**Kick-off: tracked bomb disposal robot**

A police bomb disposal unit needs a remotely driven tracked robot with a manipulator arm. It goes up to a suspect object instead of an officer, then inspects it, moves it, or uses the unit's certified disruptor on it. We will build 12 a year.

**Getting there**
- It passes an 800 mm doorway.
- Stowed in the van, it may be 1,550 mm long and 1,250 mm high. The ramp takes 350 kg.
- It drives at 1 m/s or more on the level, and climbs stairs with 180 mm risers and 280 mm treads.
- It works outdoors in rain and dust.

**Handling**
- The arm holds 15 kg at full reach, also on a 3° side slope.
- It reaches 1.2 m ahead of the tracks, and 2 m high.
- It turns with 290 N m about the vertical axis, to drag doors and loads aside.
- It grips objects up to 150 mm across.

**Disruptor**
- The tool is given: a 44 mm tube, 3.7 kg, with its own keyed control unit. Assume a kick of 15 N s until its maker confirms the figure.

**Control and power**
- It is driven by radio, and by a 150 m line when nothing may transmit. The line pays out and comes back at driving speed.
- One charge covers an hour's call-out, with ten minutes of driving and ten of arm work. EN 62485 applies to any battery that gasses.
- A stop button on the vehicle disables drives and tool. Without power the arm must not drop.
- A dead robot must be recoverable with 24 V from the van.

**Making it**
- This is a premium product. Reliability and repair come before price, but every machine is paid for from a public budget.
- We are a sheet-metal and machining shop with two fitters. There is money for one simple mould, and for no other dedicated tooling.

---

**What the call-out asks of the machine**

The load cases are 15 kg at full reach, a stair, a turn on the spot and the disruptor's kick. The stair rises at 33°, with nosings 333 mm apart.

**Getting up the stairs and through the door**

1. **Tracks over six driven tyres.** Three axles at 400 mm pitch give 800 mm of flat track, so at least two nosings are always under it. Bare 350 mm tyres would drop between nosings. Toothed sprockets and idlers would need special wheels, while tyres on 4 × 100 rims are bought. Rubber lugs guide the track along the tyres' sides.

2. **One gear motor per wheel.** Each gives 40 N m rated and 75 N m peak.
   - Stair: 300 kg × 9.81 × 0.54 × 0.175 m / 6 = 46 N m, before losses.
   - Turn on the spot at a friction of 0.8: 0.8 × 2,943 N × 0.8 m / 4 = 471 N m. Over the 560 mm gauge that is 49 N m a wheel, and about 60 with losses.
   - Speed: 400°/s on a 175 mm radius is 1.2 m/s.

3. **Axles that carry the wheel, not the gearbox.** A 30 mm axle runs in two 6206 bearings. If the robot rocks on two wheels with 15 kg in its jaws, each takes 1.55 kN, 24 mm outside the outer bearing's centre. That is 37 N m. Skidding sideways at a friction of 0.8 adds 1.24 kN × 190 mm = 235 N m, so 103 MPa in all; fatigue at the shoulder's notch has to be worked out. The front housings slide 20 mm to tension the tracks.

**A hull that balances the arm**

4. **Welded 5052 sheet hull.** The belly is one 6 mm sheet with four bends, closed by two flat sides. The deck is 10 mm thick because it carries the turret.

5. **Sealed lead-acid batteries.** Lithium would be lighter, but here weight behind the arm is useful: 34 kg at 600 mm behind the front axle resists tipping with 200 N m. Two 55 Ah batteries lie between the rear and middle motors. The call-out takes 17 Ah for driving (102 A), 7.5 Ah for turret, arm, wrist and reel (45 A) and 3.4 Ah for electronics, so 28 Ah in all. EN 62485 asks 28 × 0.05 × 12 cells × 8 mA/Ah × 55 Ah / 1,000 = 7.4 cm² at each opening. The vents give 9 cm².

**An arm that folds onto its own back**

6. **Two links and a 150 mm neck.** A single link of this reach, laid back from the shoulder, would make the robot about 1.9 m long. With two links the forearm lies on the upper arm. The neck lifts it 10 mm clear of the beam, since 150 − 90 − 50 = 10. The beam's underside slopes up to pass about 4 mm over the control box.

7. **Electric joints with brakes.** Hydraulics would add a pump, hoses and leaks. The table compares need with supply, in N m. The needs include estimates of the arm's own weight.

| Axis | Needed | Rated |
|---|---|---|
| Slew | 290 | 103 × 3 × 0.95 = 294 |
| Shoulder | 690, plus 75 to accelerate | 780 |
| Elbow | 270, plus 25 | 400 × 13/11 × 0.89 = 421 |
| Wrist pitch | 85, plus 5 | 84 × 19/13 × 0.96 = 118 |

8. **Elbow motor in the arm's root.** Its 159 mm flange does not fit the 102 mm neck. Two duplex 12B chains carry the torque out. They pull 295 N m / 39.8 mm = 7.4 kN, or 15.1 kN at the drive's 600 N m peak, and break at 57.8 kN. A shoe takes up the slack of each.

9. **Turret on a crossed roller ring.** One 90 × 210 mm ring takes the tilting moment that would otherwise need two spaced bearings and more height. A needle bearing supports the pinion's free end. A slip ring passes the circuits through the middle.

**Holding the object and taming the kick**

10. **Parallel jaws on a screw.** They open to 186 mm. The M12 screw locks itself, so the grip stays without power. About 500 N at the motor's peak, on rubber pads with an assumed friction of 0.5, holds 500 N against a load of 150 N.

11. **A sliding disruptor mount.** The kick gives the tool 15² / (2 × 3.7) = 30 J. A rigid mount would pass it on as a sharp blow. Here the tube slides up to 28 mm against a polyurethane buffer, which gives 3 kN at 25 mm. The mean force is 1.2 kN; the buffer's force curve must show that the peak stays under 3 kN. Dowels carry that into the forearm's sides. About the turret it is 3 kN × 225 mm = 675 N m, above the drive's 450 N m peak, so what reaches the gears of turret and arm must be worked out before firing.

**A line that stays quiet**

12. **Optical fibre on a powered reel.** Copper can radiate and pick up signals, and is heavier. The spool holds 200 m of 2 mm fibre cable. At 330 rpm its bare 79 mm core takes in 1.36 m/s, faster than the robot drives. A level wind lays the turns, and the belt slips before the fibre breaks.

**Power that stops safely**

13. **A separate 12 V stop rail.** The stop button cuts the contactor's coil, the tool unit and every driver card. Gates on the cards then drop the brakes without waiting for software. A socket at the rear takes the van's 24 V to free the wheel or turret brakes.

14. **Sockets and conduits.** Corrugated conduits loop round shoulder, elbow and wrist between M23 sockets, so a damaged loop is swapped without opening the arm. On the long runs, encoders and the tool line have screened cables.

**How twelve a year are made**

- Hull, boxes, tower, upper arm and forearm: 5052 sheet, laser-cut, bent and TIG-welded. Bearing seats are bored after welding, because welding moves them.
- Turret, housings, wrist and palm: 6061, milled or turned.
- Axles, arm shafts, slew gears and elbow sprockets: 42CrMo4, bought quenched and tempered, so nothing distorts in later hardening.
- Fingers and links: stainless plate, laser-cut and reamed.
- Tracks: rubber cured round an aramid ply. This takes the one mould.
- Bought: motors, bearings, chains, wheels, cameras, radios, slip rings and electrical gear.

**Order of assembly**

1. Weld and paint the hull. Fit wheel drives and axles, and lay the hull's leads while it is open.
2. Build slewing drive and cards onto the deck on the bench, then screw it down.
3. Fit batteries, hatch and switchgear, lid, control box, rear box and tower.
4. Fit the turntable. Build the upper arm with its chains and hoist it in.
5. Add forearm, wrist, gripper, cameras, tool and conduits.
6. Fit wheels and tracks, and prove the stop circuit.

For service, the battery plug is pulled first. The batteries then lift out through the hatch.

**Check against the brief**

| Target | Verdict |
|---|---|
| 800 mm doorway | Met: 688 mm over the tracks, about 730 mm with the mast camera |
| Stowed 1,550 × 1,250 mm | Met: about 1,380 × 1,130 mm |
| 350 kg | Estimated 300 kg; to be weighed |
| 1 m/s | Met: 1.2 m/s |
| Stairs | To be tested: above rated torque, below peak; first work out how long the motors bear it, and whether wet tyres grip the track |
| Rain and dust | To be tested |
| 15 kg at full reach | To be tested: only 15 N m spare at the shoulder, on an estimated arm mass; weigh the arm first |
| 3° side slope | To be tested; estimated to tip at 9° |
| Reach 1.2 m ahead, 2 m high | Met: 1.44 m and 2.3 m |
| 290 N m slew | Met at the peak, 450 N m; to be tested at the rated 294 N m, which leaves only 4 N m for the ring's friction, a figure to ask of its maker |
| 150 mm objects | Met: 186 mm |
| Disruptor and kick | Fits; force to be tested, once the tool's maker has confirmed the 15 N s and the load on the gears is worked out |
| Radio control | Missed as yet: radios are provided, but without an operator's console neither they nor the line can drive the robot. Its screens, its controls for tracks, arm and tool, and its radio and fibre links have to be worked out, and the model doesn't have it. Range to be tested |
| 150 m line at driving speed | Missed as yet: length and speed are met, with 200 m and 1.36 m/s, but the line can't drive the robot without the operator's console |
| One-hour call-out | Not shown: 28 of 55 Ah on rated currents, but heavy currents, cold and age lower the capacity; to be worked out from the battery's data, then tested |
| EN 62485 | Openings met: 9 cm² each, against 7.4 cm². Safe distance from the battery vents to anything that sparks not shown: to be worked out for the switchgear on the hatch and the nearby motors |
| Stop, holding arm, 24 V recovery | Provided; to be tested |
| Price | Not costed; to be set against the unit's budget before release |

**Trade-offs I accept**

- With 15 kg at full reach the controller limits travel to 0.2 m/s on the level and 0.1 m/s on a slope. Beyond 4°, which is 5° short of tipping sideways, it stops the tracks until the arm is drawn in, and keeps it from reaching out that far again. This firmware holds up release until it is written, and proved on the weighed robot.
- Stairs are climbed only with the arm stretched out ahead, which needs room on the landing. Beyond 20° of pitch the controller keeps a stretched arm from folding or slewing, and stops the tracks unless the arm is out and the front is uphill, as the robot could otherwise topple down the stair. That guard holds up release in the same way.
- On ground with a friction above about 1.0, the robot must turn in an arc.
- The mast camera can swing into the forearm's path, so the controller turns it ahead first, and keeps it near there while the arm is level with it. This guard too must be written and proved before release.

design.py (build123d, millimetres) builds the pieces and their assembly, and ends with product, the parts list, where each made piece names the folder of its shop programs. Its other words: bodies: what moves as one, the first standing still; joins: how the copies of a body hold; joints: a tree, each at 0 in the pose drawn; stops: copies that meet at the end of a range; loops: pins that close a linkage; couples: gears, screws, belts and cables; rolls: how it runs on the floor; springs: their two ends; cables: drawn only; order: each copy with the way it comes from, and how far; show: about six seconds of the product at work; along: threaded on before the wire is fixed; carries: the load of its use; yearly: how many are made in a year; spec: the ratings, loads, sizes and flows of such a product; drives: what moves each axis; tools: tool points with their payload; harnesses: wires and cables with their ends, holds and runs, cut to length; tolerances: datums, sizes and fits that matter, by piece. Part 1 of 7:

FILE: design.py
"""Tracked bomb disposal robot: six driven wheels in two rubber tracks, a folding electric arm, and a fibre reel tower."""
import math
from collections import namedtuple
from contextlib import contextmanager

from build123d import *


# x runs forward, y to the robot's left and z up.
FRONT, REAR, LEFT, RIGHT, UP, DOWN = (1, 0, 0), (-1, 0, 0), (0, 1, 0), (0, -1, 0), (0, 0, 1), (0, 0, -1)
CUT = Mode.SUBTRACT


def side(y):
    """Sketch plane for (x, z); it extrudes to the right."""
    return Plane.XZ.offset(-y)


def cross(x):
    """Sketch plane for (y, z); it extrudes forward."""
    return Plane.YZ.offset(x)


def level(z):
    """Sketch plane for (x, y); it extrudes upward."""
    return Plane.XY.offset(z)


def spot(way, point):
    """A place on a face that looks along way."""
    return Plane(point, x_dir=LEFT if way[0] else FRONT, z_dir=way).location


def spots(way, points):
    return [spot(way, p) for p in points]


def ring(centre, circle, count, start=0):
    """Places evenly spaced on a bolt circle."""
    return [centre * Rot(0, 0, start + k * 360 / count) * Pos(circle / 2, 0) for k in range(count)]


def grid(centre, long, wide=0):
    """Places at the corners of a rectangle, or at the ends of a line."""
    return [centre * Pos(x, y) for x in sorted({-long / 2, long / 2}) for y in sorted({-wide / 2, wide / 2})]


def lifted(places, by):
    return [p * Pos(0, 0, by) for p in places]


def behind(places, thickness):
    """The same places on the far face of a sheet."""
    return [p * Rot(180, 0, 0) * Pos(0, 0, thickness) for p in places]


def polar(radius, angle):
    return radius * math.cos(math.radians(angle)), radius * math.sin(math.radians(angle))


# Metric screws: coarse pitch, clearance hole, socket head diameter, key size
PITCH = {3: 0.5, 4: 0.7, 5: 0.8, 6: 1, 8: 1.25, 10: 1.5, 12: 1.75}
CLEAR = {3: 3.4, 4: 4.5, 5: 5.5, 6: 6.6, 8: 9, 10: 11, 12: 13.5}
HEAD = {3: 5.5, 4: 7, 5: 8.5, 6: 10, 8: 13, 10: 16, 12: 18}
COUNTERBORE = {8: 15, 10: 18}
HEX_KEY = {3: 2.5, 4: 3, 5: 4, 6: 5, 8: 6, 10: 8, 12: 10}
SMALL_KEY = {3: 2, 4: 2.5, 5: 3, 6: 4, 8: 5, 10: 6}
BUTTON = {3: 5.7, 4: 7.6, 5: 9.5, 6: 10.5, 10: 17.5}
FLATS, HEX_HEAD = {6: 10, 8: 13, 10: 16, 12: 18}, {8: 5.3, 12: 7.5}
THICK_WASHERS = {5: (5.3, 15, 2), 10: (10.5, 25, 4)}  # DIN 7349: bore, outside, thickness; they bridge slots in aluminium
FINE = 1.5  # pitch of lock nuts and panel sockets
KEYS = {20: (6, 6, 3.5, 2.8), 25: (8, 7, 4, 3.3), 30: (8, 7, 4, 3.3)}  # DIN 6885 by shaft: width, height, depth in shaft, depth in hub
LEAD_IN = 0.5
DOWEL_FIT = 0.03  # off the hole that a dowel is pressed into, and onto the one that it enters
SLIP, PILOT_PLAY, GRIP = 0.03, 0.06, 0.012  # off a keyed shaft, off a spigot, onto a k6 bearing seat
BITE, OVER_SEAT, FORK_PLAY, COVER_PLAY = 0.016, 0.04, 0.3, 0.8  # off an N7 bearing bore, onto a bore that passes a k6 seat, beside a link, round a bent box
WALL, SIGN_T = 3, 1  # boxes and covers, number plates

# Bearings: bore, outside, width
AXLE_BEARING, ARM_BEARING, NECK_BEARING, ROLL_BEARING = (30, 62, 16), (30, 55, 13), (30, 55, 19), (50, 65, 7)
PINION_BEARING, PITCH_BEARING = (20, 26, 10), (35, 55, 10)
THIN_BITE = 0.006  # K7: with its k6 seat the thin pitch bearing loses 0.014 of its 0.015 to 0.033 of play
NEEDLE_BORE = PINION_BEARING[1] - 2 * BITE  # R6: the seat of a drawn cup in light alloy
AXLE_SEAL, THRUST_BEARING, THRUST_WASHER = (40, 62, 7), (15, 28, 4), (8.2, 18, 1.5)

# Gear motors, as (diameter, length, grams) of each section behind the mounting face
Drive = namedtuple("Drive", "gear motor brake encoder")
WHEEL_DRIVE = Drive((95, 68, 2900), (115, 64, 2750), (76, 32, 800), (44, 12, 60))
TURRET_DRIVE = Drive((81, 110, 2900), (72, 85, 1400), (56, 29, 400), (44, 16, 80))
SHOULDER_DRIVE = Drive((140, 42, 7300), (115, 64, 2750), (76, 32, 800), (44, 16, 80))
ELBOW_DRIVE = Drive((126, 42, 5200), (100, 50, 1700), (76, 30, 750), (44, 12, 70))
PITCH_DRIVE = Drive((72, 92, 1900), (58, 55, 680), (46, 24, 220), (36, 12, 50))
REEL_DRIVE = Drive((36, 33, 152), (36, 65, 270), None, (30, 14, 17))
GRIP_D, GRIP_MOTOR, GRIP_GEAR, GRIP_CAN, GRIP_ENC = 42, 41.8, 50, 67, 14  # the grip motor: two diameters, and its three lengths
GRIP_FLAT, GRIP_CUT, GRIP_E, GRIP_BH = 7, 16, 22, 2.5  # its shaft across and along the flat, and the lengths of shaft and boss
Flange = namedtuple("Flange", "pilot screws thread depth")
GRIP_FACE, REEL_FACE, SMALL_SHAFT = Flange(25, ring(Location(), 32, 4, 45), 4, 8), Flange(22, ring(Location(), 28, 4, 45), 3, 7), 8
TURRET_SHAFT, PITCH_SHAFT = 25, 20

# Running gear
WHEELBASE, AXLE_Z, TRACK_Y = 400, 190, 280
AXLES = {"rear": -WHEELBASE, "middle": 0, "front": WHEELBASE}
TYRE_D, TYRE_W, TREAD_BARS, TREAD_H = 350, 96, 14, 12
RIM_D, BEAD_D, RIM_W, DISC_T = 215, 186, 84, 4
VALVE_D, VALVE_LONG = 8, 22
TRACK_W, TRACK_T, GROOVE_W, GROOVE_H, LUGS = 128, 15, 14, 6, 38
LUG_H, LUG_ROOT, LUG_TIP, LUG_T = 60, 38, 20, 15
CORD_W, CORD_T, CORD_DEPTH = 120, 2, 3
LUG_FACE = [(TRACK_W / 2 - 6, LUG_H), (TRACK_W / 2 - LUG_T, LUG_H - 16)]
LUG_SIDE = [(s * x, z) for s in (1, -1) for x, z in ((LUG_ROOT / 2, -3), (LUG_ROOT / 2 - 3, LUG_H - 18), (LUG_TIP / 2, LUG_H))[::s]]
TENSION, JACK_BAR, JACK_LONG, JACK_SCREW = 20, 20, 30, 130  # travel of the front axle housings, and the blocks and screws that push them
REGISTER_D, AXLE_FLANGE_D, AXLE_FLANGE_T, HOUSING_D = 80, 140, 12, 78
INNER_SEAT, OUTER_SEAT, SEAL_SEAT, HUB_SEAT, DISC_SEAT, CAP_SEAT = 4, 48, 67, 76, 90, 109  # outward from the hull's side
END_PLAY = 1  # before the gearhead's spigot and its sleeve, so that the bolts clamp a hull side that is rolled 0.3 thin
AXLE_D, AXLE_STUB_D, AXLE_END, STUB_KEY, HUB_KEY = 30, 25, -46, -26, 92
HUB_D, HUB_SPIGOT, CAP_D, CAP_T = 124, 60, 40, 8
AXLE_SCREWS = grid(Location(), 36, 104)  # both flanges cover their slots over the whole travel
JACK_TIP = WHEELBASE - AXLE_FLANGE_D / 2
JACK_X = JACK_TIP - JACK_SCREW + TENSION  # head and lock nut lie between the tyres, where a spanner reaches them
WHEEL_BOLTS = ring(Pos(0, 0, DISC_SEAT), 100, 4, 45)

# Hull
HULL_REAR, HULL_FRONT, HULL_HALF, HULL_T, CHINE = -470, 510, 200, 6, 35
BELLY_Z, DECK_Z, DECK_T, RAIL = 110, 390, 10, 20
GASKET_T, GASKET_GAP, LID_GASKET_T, LID_GAP = 3, 2, 4, 2.7  # EPDM sponge, free and squeezed; washers in the deck gasket take the screws' load
INSIDE_HALF, FLOOR_Z, CEILING_Z = HULL_HALF - HULL_T, BELLY_Z + HULL_T, DECK_Z - DECK_T
RIM_Z = CEILING_Z - GASKET_GAP
HULL_LINE = [(HULL_REAR, RIM_Z), (HULL_REAR, BELLY_Z + CHINE), (HULL_REAR + CHINE, BELLY_Z), (HULL_FRONT - CHINE, BELLY_Z), (HULL_FRONT, BELLY_Z + CHINE), (HULL_FRONT, RIM_Z)]
HULL_BEND = 10
RAIL_Y, RAIL_SCREW_X, CROSS_SCREW_Y = INSIDE_HALF - RAIL / 2, range(-435, 476, 130), 150
CROSS_RAIL_X = (HULL_REAR + HULL_T + RAIL / 2, 225, HULL_FRONT - HULL_T - RAIL / 2)
DECK_SCREWS = spots(UP, [(x, s * RAIL_Y, DECK_Z) for x in RAIL_SCREW_X for s in (1, -1)] + [(x, s * CROSS_SCREW_Y, DECK_Z) for x in CROSS_RAIL_X for s in (1, -1)])
BATTERY, BATTERY_X, MAT_T, ROD_Y, POST_X, POST_H = (229, 138, 208), -200, 3, 149.5, 90, 6
BATTERY_GAP = 2.2  # foam pads fill it, and take up the tolerance of the cases
TRAY_HALF = BATTERY[0] / 2 - 1 + BATTERY_GAP
BATTERY_Z = FLOOR_Z + WALL + MAT_T
BATTERY_TOP = BATTERY_Z + BATTERY[2]
DRIVING_CAMERA = spot(FRONT, (HULL_FRONT, 0, 320))
CHARGER, CHARGER_FEET, CHARGER_LEAD = spot(REAR, (HULL_REAR, 0, 333)), (196, 40), 60
MAINS_INLET = spot(RIGHT, (-60, -40, 42))

# Deck box and control box
BOX_REAR, BOX_FRONT, BOX_HALF, BOX_TOP, BOX_T = -350, 246, 197, 512, 4
COAMING_TOP = BOX_TOP - BOX_T - LID_GAP
CONTROL_REAR, CONTROL_FRONT, CONTROL_TOP, CONTROL_EAVE, CONTROL_RIDGE = -332, -70, 656, 594, -135
CONTROL_X = (CONTROL_REAR + CONTROL_FRONT) / 2
CONTROL_SCREWS = grid(Pos(CONTROL_X, 0, BOX_TOP), 200, 340)
CONTROL_WAY, CONTROL_WAY_D = (-200, -20), 50  # cable hole through the lid
KEYPAD = Pos(CONTROL_X + 5, (CONTROL_RIDGE - BOX_HALF) / 2, (CONTROL_TOP + CONTROL_EAVE) / 2) * Rot(45, 0, 0)
KEYPAD_SIZE, KEYPAD_FEET = (220, 76, 6), (204, 40)
BEACON, STOP_BUTTON, TOWER_SOCKET = spots(REAR, [(CONTROL_REAR, 130, 606), (CONTROL_REAR, -163, 562), (CONTROL_REAR, -70, 550)])
BEACON_SIZE, BEACON_DEPTH, BEACON_TILT, LENS_D, LENS_H = (110, 90), 38, 22, 76, 48
BEACON_FACE = Pos(0, 0, BEACON_DEPTH) * Rot(BEACON_TILT, 0, 0)
HANDLE_SPAN, HANDLE_H, HANDLE_D = 76, 32, 8
CONTROL_HANDLE = spot(REAR, (CONTROL_REAR, -120, 574)) * Rot(0, 0, 90)
SEAL_W, SEAL_T, SEAL_SQUEEZE = 5, 4, 1.3  # the control cover closes on a sponge strip behind each end wall
TYPE_PLATE, DATA_PLATE = spot(LEFT, (-298, BOX_HALF, 622)), spot(RIGHT, (-34, -BOX_HALF, 468))
COVER_BLANKS = spots(LEFT, [(-255, BOX_HALF, z) for z in (605, 627)])  # blanking screws in holes for accessories
COAMING_BLANKS = spots(RIGHT, [(x, -BOX_HALF, 441) for x in range(-64, 20, 27)] + [(-305, -BOX_HALF, 420)])
TOOL_UNIT, TOOL_UNIT_FEET = Pos(-130, 80, BOX_TOP + WALL), 132
KEY_LOCK, KEY_LOCK_D, KEY_LOCK_HOLE = spot(FRONT, (CONTROL_FRONT, 115, 545)), 19, 25  # the unit's lock stands out of the front wall, by the left corner
TOOL_UNIT_SCREWS = lifted(grid(TOOL_UNIT, 0, TOOL_UNIT_FEET), -WALL)
LID_LATCHES = [Pos(110, s * BOX_HALF, BOX_TOP + 2) * Rot(0, 0, 90 + 90 * s) * Rot(90, 0, 0) for s in (-1, 1)]
COVER_LATCHES = [Pos(x, s * BOX_HALF, BOX_TOP + z) * Rot(0, 0, 90 + 90 * s) * Rot(90, 0, 0) for s in (-1, 1) for x, z in ((-305, 10), (-205, 2), (-100, 10))]
LATCH_SCREWS, CATCH_SCREWS = grid(Pos(0, -66, 0), 22), grid(Pos(0, 19, 0), 22)
KEEPER_SCREWS = grid(Pos(0, -2, -18) * Rot(-90, 0, 0), 22)
ISOLATOR = spot(REAR, (BOX_REAR, -162, 462)) * Rot(0, 0, 90)  # at the corner, where a hand reaches it and the batteries pass its studs
# Air enters the hull inside the rear box, passes the batteries and their hatch, and leaves under the lid; EN 62485 asks 7.4 cm2 at each opening
AIR_INLET, AIR_OUTLET, VENT_THREAD, VENT_STEM, VENT_NUT_H = *spots(REAR, [(HULL_REAR, 148, 322), (BOX_REAR, 0, 468)]), 50, 14, 7
# 24 V from the van on this socket opens the brakes of a dead robot: those of the wheels, to tow it, or that of the turret,
# so that the stowed arm is pushed round off the lid and the fuses are reached
RECOVERY_SOCKET = spot(REAR, (BOX_REAR, 172, 482))
TIE_H = 5
SOCKET_THREAD, PLUG_HEIGHT, PLUG_REACH, PLUG_LENGTH = 20, 38, 15, 33
SOCKET_FLANGE, SOCKET_FLANGE_T, SOCKET_SCREWS = 30, 2.5, grid(Location(), 23, 23)
GLAND_D, GLAND_BORE, GLAND_DEPTH = 27, 23, 19  # where the conduit enters a plug

# Electrics on the deck
DRIVER_CARD, CONTROL_CARD, CARD_T, CARD_EDGE, STANDOFF_H = (140, 100), (130, 100), 1.6, 5, 8
POWER_PINS, BUS_PINS = ["GND", "+24V"], ["COIL", "CANH", "GND", "CANL"]  # COIL is the 12 V stop rail
DRIVER_BUS_PINS = ["BUS_GND" if net == "GND" else net for net in BUS_PINS]  # 100 ohms on each driver card keep motor current out of the bus's ground
RECOVERY_PINS = ["FREE_PLUS", "FREE_MINUS"]
BRIDGE_X, BLADE_AT = (-48, -6, 36), (7, -9.5)  # the bridges, and the fuse holder of each from there
DRIVER_SOCKETS = {"J1": (-56, -19), "J7": (-56, -32), "J2": (38, -40), "J3": (54, -36), "J8": (63.5, 13),
                  **{f"J{3 + n}": (x, 40) for n, x in enumerate(BRIDGE_X, 1)}, **{f"J{10 + n}": (x + 18, 41) for n, x in enumerate(BRIDGE_X, 1)}}
HEAT_BLOCK, HEAT_BLOCK_SIZE = Pos(BRIDGE_X[1], 26), (116, 14, 6)  # under the bridges; it leads their heat into the plate that carries the card
CONTROL_SOCKETS = {
    "J1": ("XT30", (-46, 40), ["GND", "BATTERY"]),
    "J2": ("Micro-Fit 2x2", (-15, 40), BUS_PINS),
    "J3": ("JST XH 2", (-45, -40), ["COIL", "COIL_RETURN"]),
    "J4": ("Micro-Fit 2x6", (-18, -40), ["+12VS", "COIL", "+12V", "BEACON", "+12V", *BUS_PINS[1:], *BUS_PINS]),
    "J5": ("Micro-Fit 2x3", (15, 40), ["+12VR", "GND", "TX_RADIO", "RX_RADIO", "VIDEO_RADIO", "GND"]),
    "J6": ("JST XH 3", (44, -40), ["+12V", "GND", "VIDEO1"]),
    "J7": ("Micro-Fit 2x5", (16, -40), ["+12VT", "CANH", "GND", "CANL", "COIL", "VIDEO2", "VIDEO3", "VIDEO4", "VIDEO5", "GND"]),
    "J8": ("Micro-Fit 2x3", (42, 40), ["+12V", "GND", "TX_FIBRE", "RX_FIBRE", "VIDEO_FIBRE", "GND"]),
}


def motor_pins(n):
    return [f"M{n}A", f"M{n}B"]


def feedback_pins(n):
    """The brake, and the RS-485 line on which a card's absolute encoders answer, each to its address."""
    return ["+24VB", "+5V", "ENC_A", f"BRAKE{n}", "GND", "ENC_B"]


LEFT_CARD, RIGHT_CARD, SLEW_CARD = Pos(-10, 68, DECK_Z), Pos(-10, -68, DECK_Z) * Rot(0, 0, 180), Pos(150, 68, DECK_Z)
MAIN_CARD = Pos(150, -68, DECK_Z)
HATCH_REAR, HATCH_FRONT, HATCH_HALF, HATCH_LAP, HATCH_T = -322, -83, 163, 14, 6  # the batteries come out here; its plate carries the switchgear
HATCH_TOP = DECK_Z + HATCH_T
HATCH_SCREWS = grid(Pos((HATCH_REAR + HATCH_FRONT) / 2, 0, DECK_Z), 214, 2 * HATCH_HALF + HATCH_LAP)
FUSE_BLOCK, CONTACTOR, MAIN_FUSE = Pos(-170, 0, HATCH_TOP), Pos(-190, -125, HATCH_TOP), Pos(-300, 0, HATCH_TOP)
CHARGER_FUSE, CONTROL_FUSE = Pos(-220, 48, HATCH_TOP), Pos(-255, -22, HATCH_TOP)
FUSE_BLOCK_FEET, CONTACTOR_FEET, MAIN_FUSE_FEET, BRANCH_FUSE_FEET = (0, 128), (0, 62), (0, 100), (0, 64)
MOTOR_WAY, FRONT_WAY, WAY_SIZE, GROMMET_D = (-10, 152), (140, 152), (124, 34), 30
DECK_WAYS = [Pos(x, s * y, DECK_Z) for x, y in (MOTOR_WAY, FRONT_WAY) for s in (1, -1)]
# The pack is fused at its post and ends in a shrouded plug, which is pulled before anything else is touched. Its leads and the charger's lie in open notches.
BATTERY_SOCKET, BATTERY_SOCKET_SIZE, BATTERY_SOCKET_FEET, PLUG_AXIS_H = Pos(-236, 120, HATCH_TOP), (78, 54, 34), (0, 28.6), 21.5
BATTERY_NOTCH, CHARGER_NOTCH = (-150, HATCH_FRONT + 20, 88, 152), (-264, -236, 149, HATCH_HALF + 30)
POST_FUSE, POST_FUSE_STUD, LUG_RING_T = Pos(BATTERY_X - POST_X, -(BATTERY[1] + BATTERY_GAP) / 2, BATTERY_TOP + POST_H), (0, 33, 14), 3

# Rear box and tower
REAR_BOX_BACK, REAR_BOX_FRONT, REAR_BOX_FLOOR, KNUCKLE_GAP = -575, -402, 277, (8, 10)
REAR_BOX_HALF, REAR_BOX_FOOT = HULL_HALF + COVER_PLAY, 26
HOOD_FEET = spots(UP, [(REAR_BOX_FRONT + 16, y, DECK_Z) for y in (-160, -55, 55, 160)])
FLOOR_FEET = spots(REAR, [(HULL_REAR, p.position.Y, REAR_BOX_FLOOR - 16) for p in HOOD_FEET])
TOWER_REAR, TOWER_FRONT, TOWER_LEFT, TOWER_WEB, TOWER_RIGHT, TOWER_T = -626, -475, 126, -20, -106, 6
TOWER_FOOT, TOWER_EAVE, SHELF_Z, TOWER_TOP, SHELF_T = BOX_TOP + TOWER_T, 831, 856, 878, 5
TOWER_SCREWS = spots(UP, [(-450, -80, BOX_TOP), (-450, 100, BOX_TOP), (-555, 5, BOX_TOP), (-555, 95, BOX_TOP)])
REEL_X, REEL_Z, SPOOL_D, REEL_SHAFT_D, REEL_BUSH_D = -562, 735, 136, 12, 14
REEL_MOTOR_Z, PULLEY_D, BELT_D, BELT_GROOVE, BELT_Y = 600, 50, 5, 5.2, -44
REEL_AXIS, REEL_MOTOR = spot(LEFT, (REEL_X, TOWER_WEB, REEL_Z)), spot(RIGHT, (REEL_X, TOWER_WEB, REEL_MOTOR_Z))
OUTLET_D, OUTLET_SCREWS = 70, grid(spot(DOWN, (0, 26, 0)), 14)
CASE_POSTS = spots(RIGHT, [(x, TOWER_RIGHT, z) for x, z in ((-610, 536), (-492, 536), (-572, 800), (-494, 800))])
POD_LINE = [(-600, SHELF_Z), (-600, 699), (-535, 591), (-410, 591), (-410, 753), (-465, 753), (-465, SHELF_Z)]
POD_Y, POD_DEPTH, POD_WALL, POD_FLOOR = TOWER_RIGHT - WALL, 33, 10, 6
POD_WAY, TOWER_WAY = spot(RIGHT, (-442, POD_Y - POD_FLOOR, 625)), spot(FRONT, (TOWER_FRONT + TOWER_T, 50, REEL_MOTOR_Z))
POD_SCREWS = spots(RIGHT, [(x, POD_Y - POD_DEPTH, z) for x, z in ((-595, 835), (-595, 710), (-525, 596), (-425, 596), (-425, 748), (-470, 835))])
SHELF_SCREWS = spots(UP, [(x, POD_Y - POD_DEPTH / 2, SHELF_Z) for x in (-575, -495)])
RADIO_SIZE, RADIO_FEET = (80, 56, 22), 92
DATA_RADIO, VIDEO_RADIO = spot(RIGHT, (-478, POD_Y - POD_FLOOR, 700)), spot(FRONT, (TOWER_FRONT + TOWER_T, 55, 725))
LONG_WHIP, SHORT_WHIP = Pos(-520, -162, SHELF_Z + SHELF_T), Pos(-520, 178, SHELF_Z + SHELF_T)
STUD_LONG = 15  # whips and binding posts
BOOM_X, BOOM_Y, BOOM_TOP, BOOM_END, BOOM_D, BOOM_WALL, KNUCKLE_D, KNUCKLE_W = -655, 50, 872, 428, 16, 2, 44, 40
FIBRE_EYE_Z, COLLAR_LONG = 575, 84
LEVEL_WIND, WIND_MIDDLE, WIND_STROKE, WIND_RAIL, GUIDE_W, GUIDE_REACH = spot(LEFT, (-596, TOWER_WEB, 640)), 66, 92, 24, 20, 28  # it lays the fibre across the spool
WIND_MOTOR, WIND_SCREWS = (0, 30), grid(spot(DOWN, (0, 15, 0)), 0, 36)
FIBRE_EYE, FIBRE_PLUG_LONG, BELL_R = (60, 10), 45, 15  # a slot that the plug passes, and the radius over which the fibre leaves
GUARD_PLUG, GUARD_PLUG_D = spot(REAR, (TOWER_REAR, -66, 780)), 16
KNOB_SEAT, KNOB_H = TOWER_LEFT - TOWER_WEB + 1, 14

# Turret
TURRET_X, PLINTH_HALF, PLINTH_TOP, RING_PLATE_TOP, HOOD_REACH = 370, 118, 427, 442, 145
RING, RING_Z, RING_TRACK, RING_INNER_CIRCLE, RING_OUTER_CIRCLE = (90, 210, 25), 439, 147.5, 112, 187
MODULE, GEAR_TEETH, PINION_TEETH, GEAR_Z, GEAR_W, BACKLASH, PINION_ANGLE = 2.5, 60, 20, 394, 24, 0.15, 145
PINION_AT, PINION_SEAT = polar(MODULE * (GEAR_TEETH + PINION_TEETH) / 2, PINION_ANGLE), GEAR_Z - 1 - CEILING_Z
PINION_LONG, PINION_KEY, NEEDLE_SEAT = PLINTH_TOP - CEILING_Z - PINION_SEAT - 0.5, 32, PINION_BEARING[2] + 0.5
TURRET_MOTOR, TURRET_PILOT, TURRET_CIRCLE = Pos(TURRET_X + PINION_AT[0], PINION_AT[1], CEILING_Z), 50, 68
PLINTH_BOLTS = grid(Pos(0, 0, RING_PLATE_TOP), 196, 196)
PLINTH_SCREWS = spots(DOWN, [(x, y, DECK_Z) for x, y in ((45, 105), (-45, 105), (45, -105), (-45, -105), (105, 45), (105, -45), (-105, -45))])
SLIP_RING_D, SLIP_RING_CIRCLE, ROTOR_CIRCLE, SPIGOT_H = 56, 68, 42, 4
ROTOR_BUSH = (4, 9, 12)  # the turntable drives the rotor's two pins through rubber, so that it runs on its own bearings
TABLE_D, TABLE_FLOOR, BASE_Z, BASE_TOP = 220, 478, 525, 575
RING_TOP = RING_Z + RING[2]
BASE_SPIGOT, BASE_ROOM = 150, 44
BASE_BOLTS = ring(Pos(0, 0, BASE_Z), 170, 8, 22.5)
BASE_LEFT, BASE_RIGHT, STANCHION_T, FOOT_Z = 92, -166, 12, 552
TUNNEL_X, TUNNEL_Z, TUNNEL_D = -9, 556, 25
LEFT_FOOT = grid(spot(LEFT, (0, BASE_LEFT, FOOT_Z)), 116, 24)
RIGHT_FOOT = grid(spot(RIGHT, (0, BASE_RIGHT, FOOT_Z)), 80, 24)
LEFT_DOWELS = spots(LEFT, [(x, BASE_LEFT, FOOT_Z) for x in (-84, 15)])  # they carry the shoulder's moment, 12 kN each at its peak
RIGHT_DOWELS = grid(spot(RIGHT, (0, BASE_RIGHT, FOOT_Z)), 36)
DUCT_REAR, DUCT_FRONT, DUCT_Z, DUCT_H, DUCT_END, DUCT_T = -250, -190, 556, 50, -252, 4
DUCT_SOCKETS = spots(FRONT, [(DUCT_FRONT, y, DUCT_Z) for y in (-200, -232)])
SIDE_BOX_LINE = [(-250, 545), (5, 545), (5, 595), (-55, 775), (-250, 775)]
SIDE_BOX_IN, SIDE_BOX_OUT, SIDE_BOX_TOP = BASE_LEFT + STANCHION_T, 317, SIDE_BOX_LINE[-1][1]
SIDE_BOX_SCREWS = spots(LEFT, [(x, SIDE_BOX_IN, z) for x, z in ((-215, 742), (-85, 742), (-215, 600), (-95, 580))])
SIDE_LID_SCREWS = spots(LEFT, [(x, SIDE_BOX_OUT, z) for x, z in ((-237, 555), (-237, 660), (-237, 762), (-150, 762), (-65, 762), (-32, 664), (-8, 555), (-122, 555))])
ARM_CARD, WRIST_FUSE = spot(LEFT, (-135, SIDE_BOX_IN + BOX_T, 675)), Pos(-160, 275, SIDE_BOX_LINE[0][1]) * Rot(0, 0, 90)
PAN_AT, PAN_BASE_H, TILT_H, CAMERA_IN, CAMERA_OUT = (-118, 228, SIDE_BOX_TOP), 40, 235, 38, 130
PAN_SCREWS = grid(Pos(PAN_AT), 70, 70)
CAMERA_LONG, CAMERA_HIGH, CAMERA_END_T = 130, 140, 8
SHADE_LIP, SHADE_PEAK = 6, 20
SHADE_TOP = CAMERA_HIGH / 2 + WALL
CAMERA_SCREWS = grid(spot(LEFT, (0, CAMERA_OUT, 0)), CAMERA_LONG - CAMERA_END_T, 100)

SLEW, SHOULDER, ELBOW, WRIST, PAN, TILT = -2, 8, 1, 2, -10, 22
SHOULDER_Z, UPPER_ARM, NECK, FOREARM, HAND_Y = 675, 690, 150, 495, -40
CHASSIS = Location()
PLINTH = Pos(TURRET_X, 0, 0)
TURRET = PLINTH * Rot(0, 0, SLEW)
UPPER = TURRET * Pos(0, 0, SHOULDER_Z) * Rot(0, SHOULDER, 0)
FORE = UPPER * Pos(-UPPER_ARM, 0, NECK) * Rot(0, -ELBOW, 0)
YOKE = FORE * Pos(FOREARM, 0, 0) * Rot(0, -WRIST, 0)
HAND = YOKE * Pos(0, HAND_Y, 0)
PAN_HEAD = TURRET * Pos(PAN_AT) * Rot(0, 0, PAN)
CAMERA = PAN_HEAD * Pos(0, 0, TILT_H) * Rot(0, -TILT, 0)

# Roller chains to ISO 606: pitch, roller, width between plates, plate height, width over all, rows, tooth width
Chain = namedtuple("Chain", "pitch roller inner plate width rows tooth")
CHAIN_12B2, CHAIN_08B1 = Chain(19.05, 12.07, 11.68, 16.1, 42, (-9.73, 9.73), 10.8), Chain(12.7, 8.51, 7.75, 11.8, 15, (0,), 7.2)


def pitch_radius(chain, teeth):
    return chain.pitch / 2 / math.sin(math.pi / teeth)


def tooth_faces(chain, middle):
    return [middle + row + s * chain.tooth / 2 for row in chain.rows for s in (-1, 1)]


def chain_span(chain, first, second, links):
    """Distance between the axes of two sprockets for a chain of so many links."""
    span = (links - (first + second) / 2) * chain.pitch / 2
    lean = math.asin((pitch_radius(chain, first) - pitch_radius(chain, second)) / span)
    return (span - (first - second) * lean / math.pi * chain.pitch / 2) / math.cos(lean)


def chain_pins(chain, first, second, links, start, end, gap):
    """The pins (x, z) of a chain whose first sprocket has a tooth gap at the angle gap, and the angle of a gap of the second."""
    a, b = complex(*start), complex(*end)
    ra, rb, way = pitch_radius(chain, first), pitch_radius(chain, second), (b - a) / abs(b - a)
    lean = math.asin((ra - rb) / abs(b - a))
    turn = lambda angle: complex(math.cos(angle), math.sin(angle))
    top, bottom = way * turn(math.pi / 2 - lean), way * turn(lean - math.pi / 2)
    run, wrap = abs(b - a) * math.cos(lean) / chain.pitch, second * (0.5 - lean / math.pi)
    phase = (math.atan2(top.imag, top.real) - math.radians(gap)) * first / math.tau % 1
    pins = []
    for s in (k + phase for k in range(links)):
        if s < run:
            pins.append(a + ra * top + (b + rb * top - a - ra * top) * s / run)
        elif s < run + wrap:
            seat = top * turn((run - s) * math.tau / second)
            pins.append(b + rb * seat)
        elif s < 2 * run + wrap:
            pins.append(b + rb * bottom + (a + ra * bottom - b - rb * bottom) * (s - run - wrap) / run)
        else:
            pins.append(a + ra * bottom * turn((2 * run + wrap - s) * math.tau / first))
    return [(p.real, p.imag) for p in pins], math.degrees(math.atan2(seat.imag, seat.real))


# The elbow's chains break at 57.8 kN. They pull 7.4 kN with 15 kg at full reach, a factor of 7.8, and 15.1 kN at the drive's peak.
COUNTER_TEETH, ELBOW_TEETH, BEAM_LINKS, NECK_LINKS = 11, 13, 62, 24
SMALL_TEETH, WRIST_TEETH, WRIST_LINKS = 13, 19, 50
ELBOW_AT = (-UPPER_ARM, NECK)
COUNTER_AT = (-UPPER_ARM, NECK - round(chain_span(CHAIN_12B2, ELBOW_TEETH, COUNTER_TEETH, NECK_LINKS), 1))  # both seats are cut in one plate
ELBOW_MOTOR_X = round(math.sqrt(chain_span(CHAIN_12B2, COUNTER_TEETH, COUNTER_TEETH, BEAM_LINKS) ** 2 - COUNTER_AT[1] ** 2) - UPPER_ARM, 1)
PITCH_MOTOR_X = round(FOREARM - chain_span(CHAIN_08B1, WRIST_TEETH, SMALL_TEETH, WRIST_LINKS), 1)
NECK_PINS, COUNTER_PHASE = chain_pins(CHAIN_12B2, ELBOW_TEETH, COUNTER_TEETH, NECK_LINKS, ELBOW_AT, COUNTER_AT, ELBOW)
BEAM_PINS, ELBOW_MOTOR_PHASE = chain_pins(CHAIN_12B2, COUNTER_TEETH, COUNTER_TEETH, BEAM_LINKS, COUNTER_AT, (ELBOW_MOTOR_X, 0), COUNTER_PHASE)
WRIST_PINS, PITCH_MOTOR_PHASE = chain_pins(CHAIN_08B1, WRIST_TEETH, SMALL_TEETH, WRIST_LINKS, (FOREARM, 0), (PITCH_MOTOR_X, 0), WRIST)
CHAIN_Y, WRIST_CHAIN_Y, WRIST_COLLAR, ELBOW_COLLAR, CHEEK_KEY, BARREL_KEY = 22, -91, -82, 24, 131.8, 88
# The slew pinion, the pitch sprocket and every hub of the elbow drive have two keys, counted as one and a half. At the peak their flanks bear,
# in MPa: slew pinion 117, pitch sprocket 160, drive sprocket 221, counter sprockets 209, elbow sprocket 162, elbow hubs 139.
TWIN = (0, 180)

# Upper arm
ROOT_R, ROOT_END, ROOT_RIGHT, BEAM_HALF, PLATE_T, SKIN_T, NECK_R, HOOD_T = 90, -300, -150, 50, 10, 4, 51, 2
BEAM_BELLY = [(-UPPER_ARM - NECK_R, -10), (-540, -25), (-400, -ROOT_R)]
SHOULDER_MOTOR = spot(LEFT, (0, BEAM_HALF + PLATE_T, 0))
SHOULDER_FLANGE, SHOULDER_SCREWS, SHOULDER_SINK, OUTPUT_SPIGOT = (190, 24), ring(Location(), 158, 12, 15), 8.2, 60
OUTPUT_SCREWS = ring(Pos(0, 0, BASE_LEFT - BEAM_HALF - PLATE_T), 100, 8, 22.5)
ELBOW_MOTOR, ELBOW_FLANGE, ELBOW_PILOT = spot(LEFT, (ELBOW_MOTOR_X, -1 - PLATE_T, 0)), (159, 12), 100
ELBOW_MOTOR_SCREWS = ring(Rot(180, 0, 0), 143, 8, 22.5)
# A shoe bears on the slack strand of each chain, and is clamped from outside the beam. They take up 8 mm of the beam chain and 5 mm
# of the neck chain: a new chain's tolerance (1.8 and 0.7 mm), and 1% of wear on the 22 and 24 links that bend.
SHOE_D, SHOE_FOOT_D, SHOE_LONG, SHOE_TRAVEL, SHOE_FROM_DRIVE = 46, 82, 49, 34, 75
NECK_SHOE_D, NECK_SHOE_LONG, NECK_SHOE_TRAVEL, NECK_SLOT_ANGLE, NECK_SHOE_RISE = 24, 46, 16, 165, 38
NECK_SHOE_TAIL = 24  # to a second screw: the strand pulls on the shoe when the forearm leans back or the hand presses down
NECK_SHOE_SCREWS = [Location(), Pos(-NECK_SHOE_TAIL, 0)]
COUNTER_R, SHOE_GAP = pitch_radius(CHAIN_12B2, COUNTER_TEETH), 0.1
BEAM_LEAN = math.degrees(math.atan2(COUNTER_AT[1], UPPER_ARM + ELBOW_MOTOR_X))
NECK_LEAN = math.degrees(math.asin((pitch_radius(CHAIN_12B2, ELBOW_TEETH) - COUNTER_R) / (NECK - COUNTER_AT[1])))
SHOE = spot(LEFT, (Pos(ELBOW_MOTOR_X, BEAM_HALF, 0) * Rot(0, BEAM_LEAN, 0) * Pos(-SHOE_FROM_DRIVE, 0, COUNTER_R - (CHAIN_12B2.plate + SHOE_D) / 2 - SHOE_GAP)).position)
NECK_SHOE = (spot(RIGHT, (COUNTER_AT[0], -BEAM_HALF, COUNTER_AT[1])) * Rot(0, 0, -NECK_LEAN)
             * Pos(COUNTER_R + (CHAIN_12B2.plate + NECK_SHOE_D) / 2 + SHOE_GAP, NECK_SHOE_RISE) * Rot(0, 0, NECK_LEAN + NECK_SLOT_ANGLE))
SPROCKET_SCREW_Z = 42
ROOT_COVER_SCREWS = spots(RIGHT, [(ELBOW_MOTOR_X + x, ROOT_RIGHT - PLATE_T, z) for x in (-80, -36, 36, 80) for z in (-80, 80)])
CHAIN_HATCH, CHAIN_HATCH_D = spot(LEFT, (ELBOW_MOTOR_X, BEAM_HALF + PLATE_T, 0)), 96  # the beam chain is closed and greased here
CHAIN_HATCH_SCREWS = ring(Location(), CHAIN_HATCH_D + 14, 4, 45)
LIFTING_EYE, NECK_HANDLE = Pos(-90, ROOT_RIGHT - PLATE_T / 2, ROOT_R), spot(REAR, (-UPPER_ARM - NECK_R - HOOD_T, 0, 82))
ROOT_SOCKETS = spots(RIGHT, [(x, ROOT_RIGHT - PLATE_T - SKIN_T, z) for x, z in ((-150, -15), (-180, 55))])
BEAM_SOCKETS = spots(RIGHT, [(x, -BEAM_HALF - PLATE_T, z) for x, z in ((-555, 5), (-550, 48))])
CARTRIDGE_D, CARTRIDGE_FLANGE_D, CARTRIDGE_T, CARTRIDGE_SCREWS = 66, 94, 5, ring(Location(), 80, 4, 45)
SHAFT_D, COLLAR_D = 30, 36
NECK_OUT = BEAM_HALF + ARM_BEARING[2]
NECK_IN = NECK_OUT - NECK_BEARING[2]  # at the elbow's peak the worst of these bearings takes 12 kN
ELBOW_KEY = (ELBOW_COLLAR - NECK_IN + 2) / 2
NECK_SEATS = [spot((0, s, 0), (x, s * (BEAM_HALF + PLATE_T), z)) for x, z in (COUNTER_AT, ELBOW_AT) for s in (1, -1)]
ROOT_SEAT = spot(RIGHT, (0, ROOT_RIGHT - PLATE_T, 0))
HOOD_SCREWS = [spot(way, (-UPPER_ARM + way[0] * NECK_R, s * (BEAM_HALF + PLATE_T / 2), z)) for way, z in ((REAR, 2), (REAR, 95), (FRONT, 102)) for s in (1, -1)]
TRUNNION, TRUNNION_SCREWS = spot(RIGHT, (0, BASE_RIGHT - STANCHION_T, SHOULDER_Z)), ring(Location(), 66, 6)

# Forearm
FORE_HALF, FORE_T, FORE_R, FORE_REAR, COVER_END, COVER_T, BARREL_D = 112, 8, 50, 60, 434, 6, 100
FORE_OUT, COVER_TOP = FORE_HALF + FORE_T, FORE_R + COVER_T
BARREL_SCREWS, BARREL_DOWELS = ring(Pos(0, 0, FORE_HALF), 70, 6, 30), ring(Pos(0, 0, FORE_HALF), 70, 2)
PULL_THREAD = (5, 8)  # in the barrel's dowels, which are drawn to take the forearm off
WRIST_SEATS = [spot((0, s, 0), (FOREARM, s * FORE_OUT, 0)) for s in (1, -1)]
COVER_SCREWS = spots(UP, [(x, s * (FORE_HALF + FORE_T / 2), FORE_R) for s in (1, -1) for x in range(72, 430, 70)])
COVER_RAIL = 10
REAR_COVER_SCREWS = spots(UP, [(FORE_REAR + WALL + COVER_RAIL / 2, y, FORE_R) for y in (-75, 0, 75)])
PITCH_FACE, PITCH_PILOT, PITCH_CIRCLE, PITCH_SEAT, MOUNT_T = -74, 45, 60, 9, 8
PITCH_MOTOR, PITCH_CHAIN_AT = spot(RIGHT, (PITCH_MOTOR_X, PITCH_FACE, 0)), PITCH_FACE - PITCH_SEAT - WRIST_CHAIN_Y
MOUNT_SCREWS = spots(RIGHT, [(PITCH_MOTOR_X + x, -FORE_HALF, z) for x in (-36, 0, 36) for z in (-41, 41)])
BRIDGE_T, PITCH_HUB = 12, 27  # a bridge carries the outer end of the pitch sprocket
BRIDGE_Y = BRIDGE_T - FORE_HALF
BRIDGE_DOWELS = spots(RIGHT, [(PITCH_MOTOR_X + s * 18, BRIDGE_Y, s * 41) for s in (1, -1)])
GUARD_LINE = [(185, FORE_OUT), (228, FORE_OUT), (228, FORE_OUT + 56), (400, FORE_OUT + 56)]
GUARD_SCREWS = spots(LEFT, [(196, FORE_OUT, z) for z in (-35, 0, 35)])
FORE_SOCKETS = spots(RIGHT, [(x, -FORE_OUT, z) for x, z in ((92, 20), (130, 24))])
WRIST_SOCKET, YOKE_SOCKET = spot(LEFT, (355, FORE_OUT, -10)), spot(LEFT, (90, 126, -10))
HOOD_LINE, HOOD_RIGHT, HOOD_LEFT = [(250, COVER_TOP), (310, 120), (430, 120)], 20, 105
GRIP_CAMERA = Pos(385, 62, COVER_TOP)
TERMINALS = spots(UP, [(135, y, COVER_TOP) for y in (-10, -42)])
COVER_GLAND = Pos(180, 50, COVER_TOP)
TOOL_Y, TOOL_PLATE_T, CLAMP_H, CLAMP_HALF, CLAMP_X, CLAMP_SPAN, TOOL_TUBE_D = -225, 8, 30, 36, (150, 235), 58, 44
# The tool slides in its two clamps against a buffer. A kick of 15 N s (assumed) is 30 J, which the buffer takes in 25 mm at under 3 kN;
# the four dowels of the cover then bear 1.5 kN each at most, 63 MPa, and its screws no shear.
RECOIL, GUIDE_PLAY, CLAMP_W, RECOIL_LUG_T, BUFFER_D = 28, 0.1, 30, 8, 56
BUFFER_REAR, BUFFER_FRONT = CLAMP_X[0] + CLAMP_W / 2, CLAMP_X[1] - CLAMP_W / 2 - RECOIL_LUG_T
COVER_DOWELS = spots(UP, [(x, s * (FORE_HALF + FORE_T / 2), FORE_R) for s in (1, -1) for x in (107, 387)])
CLAMP_SIDE_SCREW = (9, 21)
MOUNT_COVER_SCREWS = grid(spot(RIGHT, (sum(CLAMP_X) / 2, -CLAMP_HALF, 0)), CLAMP_X[1] - CLAMP_X[0] + 2 * CLAMP_SIDE_SCREW[0], 2 * CLAMP_SIDE_SCREW[1])
TOOL_DECK = COVER_TOP + TOOL_PLATE_T
TOOL_Z = TOOL_DECK + CLAMP_H
TOOL_PLATE_SCREWS = spots(UP, [(x, y, COVER_TOP) for x in (150, 245) for y in (-72, -98)] + [(325, -98, COVER_TOP)])
TOOL_PLATE_DOWELS = spots(UP, [(x, -90, COVER_TOP) for x in (170, 295)])
SIGHT_CAMERA, SIGHT_FEET = Pos(340, -150, TOOL_DECK), 100

# Wrist and gripper, forward from the pitch axis
YOKE_R, YOKE_REAR, YOKE_FRONT, YOKE_HALF, CHEEK_T, YOKE_WALL = 55, 58, 122, 126, 12, 8
CHEEK_SCREWS = [(x, z) for x in (76, 104) for z in (-40, 40)]
YOKE_COVER_SCREWS = grid(spot(REAR, (YOKE_REAR, 0, 0)), 236, 44)
ROLL_AXIS, NOSE_PILOT, NOSE_FLANGE_T, NOSE_END = spot(FRONT, (0, HAND_Y, 0)), 78, 8, 152
NOSE_SCREWS = ring(Pos(0, 0, YOKE_FRONT), 88, 4, 45)
WORM_REAR, ROLL_SEATS, ROLL_KEY, CAPSULE_SCREWS = 70, (124, 145), 94, grid(Pos(0, 0, 70) * Rot(180, 0, 0), 56)
ROLL_STUB_D, WORM_HUB_D = 30, 45  # 3 mm of wall stay between keyseat and slip ring, and bear 20 MPa at the 40 N m peak
SPINDLE_NUT, NUT_ROOM = (68, 8), 71  # DIN 70852 M50x1.5, and the recess in the nose in which it turns
WRIST_CAMERA, WRIST_CAMERA_FEET, WRIST_CAMERA_LEAD = Pos(91, HAND_Y, YOKE_R), 62, -25
SPINDLE_D, SPINDLE_END, PALM_REAR, PALM_FLOOR, PALM_FRONT, PALM_HALF_H, WING_HALF_H = 54, 262, 268, 291, 338, 26, 16
PALM_SCREWS, THRUST_FACE = grid(Pos(0, 0, SPINDLE_END), 58, 28), 284
SPINDLE_PILOT, PALM_PILOT, PILOT_H = 50, 46, 2  # the motor plate centres the palm on the spindle
PIVOT, LINK_OFFSET, FINGER, CRANK, FINGER_T, PIN_D = (318, 46), (-12, 24), 100, 30, 12, 8
PIN_FREE, PIN_TIGHT, LEAD_SCREW_D, SCREW_BUSH_D, CAPSULE_D, MOTOR_STEP, MOTOR_FLOOR = 8.03, 7.97, 12, 18, 16, 142, 119
THRUST_COLLAR, COUPLING_SCREW = THRUST_FACE - THRUST_BEARING[2], spot(FRONT, (11, 0, PALM_REAR + 6))
FORK_ROOT, JAW_FORK = 8.5, 14
SHUT, OPEN, JAW_LONG, JAW_HALF_H, PAD_T = -15, 42, 90, 20, 3
CRANK_ANGLE = -90 - (SHUT + OPEN) / 2  # from the finger; square to the screw at half travel
NUT_X, CRANK_Y = (a + b for a, b in zip(PIVOT, polar(CRANK, SHUT + CRANK_ANGLE)))
JAW_X, JAW_Y = (a + b for a, b in zip(PIVOT, polar(FINGER, SHUT)))
NUT_TRAVEL, JAW_FACE = 2 * (PIVOT[0] - NUT_X), -17
STOP_X, STOP_D, STOP_LONG, SCREW_TIP_D = round(NUT_X + 10 + NUT_TRAVEL, 1), 18, 10, 9  # a pinned collar stops the nut when the jaws are open
STOP_PIN = spot(LEFT, (0, STOP_D / 2, STOP_X + STOP_LONG / 2))
VEE_X, VEE_W, VEE_DEPTH = 55, 28, 5  # a round load seats between the two pads of each jaw
PAD_LONG = JAW_LONG - VEE_X - VEE_W / 2


# Features that the pieces are built from

def outline(plane, points):
    """A closed sketch through (u, v) points; a third number rounds that corner."""
    with BuildSketch(plane) as sketch:
        corners = [p[:2] for p in points]
        clockwise = sum(a[0] * b[1] - a[1] * b[0] for a, b in zip(corners, corners[1:] + corners[:1])) < 0
        Polygon(*(corners[::-1] if clockwise else corners), align=None)
        for u, v, radius in (p for p in points if len(p) > 2):
            fillet(sketch.vertices().sort_by_distance((u, v, 0))[0], radius)
    return sketch.sketch

def inward(points, by, closed=True):
    """The same corners, moved to the left of the line's direction."""
    moved = []
    for k, p in enumerate(points):
        here = complex(*p[:2])
        before, after = here - complex(*points[k - 1][:2]), complex(*points[(k + 1) % len(points)][:2]) - here
        if not closed:
            before, after = after if k == 0 else before, before if k == len(points) - 1 else after
        a, b = 1j * before / abs(before), 1j * after / abs(after)
        here += by * (a + b) / (1 + (a * b.conjugate()).real)
        moved.append((here.real, here.imag))
    return moved


def prism(plane, points, depth, mode=Mode.ADD):
    extrude(outline(plane, points), depth, dir=plane.z_dir, mode=mode)


def fold(plane, points, thickness, width, radius=None):
    """A strip of sheet bent along the points, its metal to their left; a third number is that bend's own inner radius."""
    other, near, far = inward(points, thickness, closed=False), [], []
    for a, b, c, q in zip(points, points[1:], points[2:], other[1:]):
        inner = b[2] if len(b) > 2 else radius or 1.5 * thickness
        to_left = (b[0] - a[0]) * (c[1] - b[1]) > (b[1] - a[1]) * (c[0] - b[0])
        near.append((*b[:2], inner + thickness * to_left))
        far.append((*q, inner + thickness * (not to_left)))
    prism(plane, [points[0], *near, points[-1], other[-1], *far[::-1], other[0]], width)


def block(x0, x1, y0, y1, z0, z1, mode=Mode.ADD):
    with Locations(((x0 + x1) / 2, (y0 + y1) / 2, (z0 + z1) / 2)):
        Box(abs(x1 - x0), abs(y1 - y0), abs(z1 - z0), mode=mode)


def panel(plane, u0, u1, v0, v1, radius, depth, mode=Mode.ADD):
    """A rectangle with round corners, extruded."""
    prism(plane, [(u0, v0, radius), (u1, v0, radius), (u1, v1, radius), (u0, v1, radius)], depth, mode)


def disc(plane, centre, diameter, depth, mode=Mode.ADD):
    with Locations(plane.location * Pos(*centre, depth / 2)):
        Cylinder(diameter / 2, depth, mode=mode)


def oblong(plane, centre, length, width, depth, angle=0, mode=CUT):
    with BuildSketch(plane) as sketch:
        with Locations(centre):
            SlotOverall(length, width, rotation=angle)
    extrude(sketch.sketch, depth, mode=mode)


def hexagon(z, across, height, mode=Mode.ADD):
    prism(level(z), [polar(across / math.sqrt(3), a) for a in range(0, 360, 60)], height, mode)


def drill(places, diameter, depth):
    """Holes into the faces at these places; at a screw's own diameter they are threads."""
    with Locations(*lifted(places, -depth / 2)):
        Cylinder(diameter / 2, depth, mode=CUT)


def countersink(places, diameter, depth):
    """90 degree cones, that wide at the face."""
    with Locations(*lifted(places, -depth / 2)):
        Cone(diameter / 2 - depth, diameter / 2, depth, mode=CUT)


def screw_holes(places, size, thickness, sunk=False):
    """Clearance holes through a piece that lies on these places, countersunk to ISO 10642 if sunk."""
    drill(lifted(places, thickness), CLEAR[size], thickness)
    if sunk:
        countersink(lifted(places, thickness), 2.24 * size, 0.62 * size)


def dowel_holes(places, d, depth, pressed):
    """The places lie in the joint: the dowels are pressed into the piece under them, and enter the one that lies on them."""
    drill(places if pressed else lifted(places, depth), d + (-DOWEL_FIT if pressed else DOWEL_FIT), depth)


def socket_holes(places, thickness):
    """A panel socket's bore, and the threads for its flange."""
    drill(places, SOCKET_THREAD + 0.5, thickness)
    drill([place * p for place in places for p in SOCKET_SCREWS], 3, min(thickness, 8))


def turned(points, lead=LEAD_IN):
    """Revolves an anticlockwise half section of (diameter, z) about z, with a lead-in on each square outer edge."""
    section = []
    for k, (d, z) in enumerate(points):
        here, (d0, z0), (d1, z1) = complex(d / 2, z), points[k - 1], points[(k + 1) % len(points)]
        before, after = here - complex(d0 / 2, z0), complex(d1 / 2, z1) - here
        a, b = before / abs(before), after / abs(after)
        square = lead and d and (b / a).imag > 0.99 and min(abs(before), abs(after)) > 2.5 * lead
        section += [here - a * lead, here + b * lead] if square else [here]
    revolve(outline(Plane.XZ, [(p.real, p.imag) for p in section]), Axis.Z)


def stepped(start, *steps, bore=0, lead=LEAD_IN):
    """A shaft or sleeve from z = start, each step given as (diameter, z of its end)."""
    points, z = [(bore, start)], start
    for diameter, end in steps:
        points += [(diameter, z), (diameter, end)]
        z = end
    turned([*points, (bore, z)], lead)


def keyseat(shaft, middle, length, angles=(0,)):
    """DIN 6885 seats in a shaft along z, at these angles from +x."""
    width, _, depth, _ = KEYS[shaft]
    for angle in angles:
        oblong(Plane(Rot(0, 0, angle) * cross(shaft / 2 - depth).location), (0, middle), length, width, depth + 1, 90)


def keyway(shaft, z0, z1, angles=(0,)):
    width, _, _, depth = KEYS[shaft]
    with Locations(*[Rot(0, 0, angle) for angle in angles]):
        block(0, shaft / 2 + depth, -width / 2, width / 2, z0, z1, CUT)


def gear_teeth(teeth, z, width):
    """Cuts 20 degree involute gaps; a tooth points along +x."""
    pitch, pressure = MODULE * teeth / 2, math.radians(20)
    base, root, tip = pitch * math.cos(pressure), pitch - 1.25 * MODULE, pitch + 1.1 * MODULE
    involute = lambda a: math.tan(a) - a
    half_gap = lambda r: math.degrees((math.pi * MODULE / 2 + BACKLASH) / 2 / pitch - involute(pressure) + involute(math.acos(min(base / r, 1))))
    radii = [max(base, root) + (tip - max(base, root)) * k / 5 for k in range(6)]
    with BuildSketch(mode=Mode.PRIVATE) as gap:
        with BuildLine():
            for s in (1, -1):
                Spline(*[polar(r, s * half_gap(r)) for r in radii])
                if base > root:
                    Line(polar(root, s * half_gap(root)), polar(base, s * half_gap(base)))
            for r in (root, tip):
                ThreePointArc(polar(r, half_gap(r)), (r, 0), polar(r, -half_gap(r)))
        make_face()
    cutter = extrude(gap.sketch, width, dir=UP, mode=Mode.PRIVATE)
    with Locations(*ring(Pos(0, 0, z), 0, teeth, 180 / teeth)):
        add(cutter, mode=CUT)


def sprocket(chain, teeth, bore, length, middle, play=0, keys=TWIN, journal=()):
    """A keyed sprocket from z = 0, its chain centred at z = middle; a tooth gap points along +x, and a journal may follow the hub."""
    pitch = pitch_radius(chain, teeth)
    hub, tip, seat = math.floor(2 * pitch * math.cos(math.pi / teeth) - chain.plate - 1), round(2 * pitch + 0.6 * chain.roller), round(chain.roller / 2 + 0.1, 1)
    stepped(0, *zip([hub, tip] * len(chain.rows), tooth_faces(chain, middle)), (hub, length), *journal, bore=bore + play)
    (u, v), (du, dv) = polar(seat, 125), polar(chain.roller, 35)
    with BuildSketch() as gap:
        with Locations((pitch, 0)):
            Circle(seat)
            Polygon((u, -v), (u + du, -v - dv), (u + du, v + dv), (u, v), align=None)
    with BuildSketch() as gaps:
        with PolarLocations(0, teeth):
            add(gap.sketch)
    extrude(gaps.sketch, length, dir=UP, mode=CUT)
    keyway(bore, 0, 2 * length, keys)
    return hub


def chain_loop(chain, pins, y):
    """A closed roller chain in the plane at y; inner and outer plates are drawn as one."""
    middle = sum(complex(*p) for p in pins) / len(pins)
    plane = side(y + chain.width / 2)
    edges = sorted((inward(pins, s * chain.plate / 2) for s in (1, -1)), key=lambda line: -sum(abs(complex(*p) - middle) for p in line))
    limits = [-chain.width / 2, *(row + s * chain.inner / 2 for row in chain.rows for s in (-1, 1)), chain.width / 2]
    for near, far in zip(limits[::2], limits[1::2]):
        extrude(outline(side(y - near), edges[0]) - outline(side(y - near), edges[1]), far - near, dir=RIGHT)
    with Locations(*[plane.location * Pos(*p, chain.width / 2) for p in pins]):
        Cylinder(chain.roller / 2, chain.width - 1)


# Standard parts

def shank(d, length, top=0):
    tip = min(0.12 * d, 0.6)
    return [(0, -length), (d - 2 * tip, -length), (d, tip - length), (d, top)]


def make_cap_screw(d, length):
    with BuildPart() as screw:
        turned([*shank(d, length), (HEAD[d], 0), (HEAD[d], 0.9 * d), (0.9 * HEAD[d], d), (0, d)], 0)
        hexagon(0.45 * d, HEX_KEY[d], d, CUT)
    return screw.part


def make_button_screw(d, length):
    with BuildPart() as screw:
        turned([*shank(d, length), (BUTTON[d], 0), (BUTTON[d], 0.08 * d), (0.78 * BUTTON[d], 0.36 * d), (0.43 * BUTTON[d], 0.55 * d), (0, 0.55 * d)], 0)
        hexagon(0.22 * d, SMALL_KEY[d], d, CUT)
    return screw.part


def make_sunk_screw(d, length):
    with BuildPart() as screw:
        turned([*shank(d, length, -0.62 * d), (2.24 * d, 0), (0, 0)], 0)
        hexagon(-0.44 * d, SMALL_KEY[d], d, CUT)
    return screw.part


def make_set_screw(d, length):
    with BuildPart() as screw:
        turned([*shank(d, length), (0, 0)], 0)
        hexagon(-0.4 * length, d / 2, length, CUT)
    return screw.part


def make_hex_bolt(d, length):
    with BuildPart() as bolt:
        turned([*shank(d, length), (0, 0)], 0)
        hexagon(0, FLATS[d], HEX_HEAD[d])
    return bolt.part


def make_eye_bolt():
    with BuildPart() as eye:
        turned([*shank(6, 13), (17, 0), (17, 4), (10, 7), (0, 7)], 0)
        with Locations(side(0).location * Pos(0, 18)):
            Torus(13, 3.5)
    return eye.part
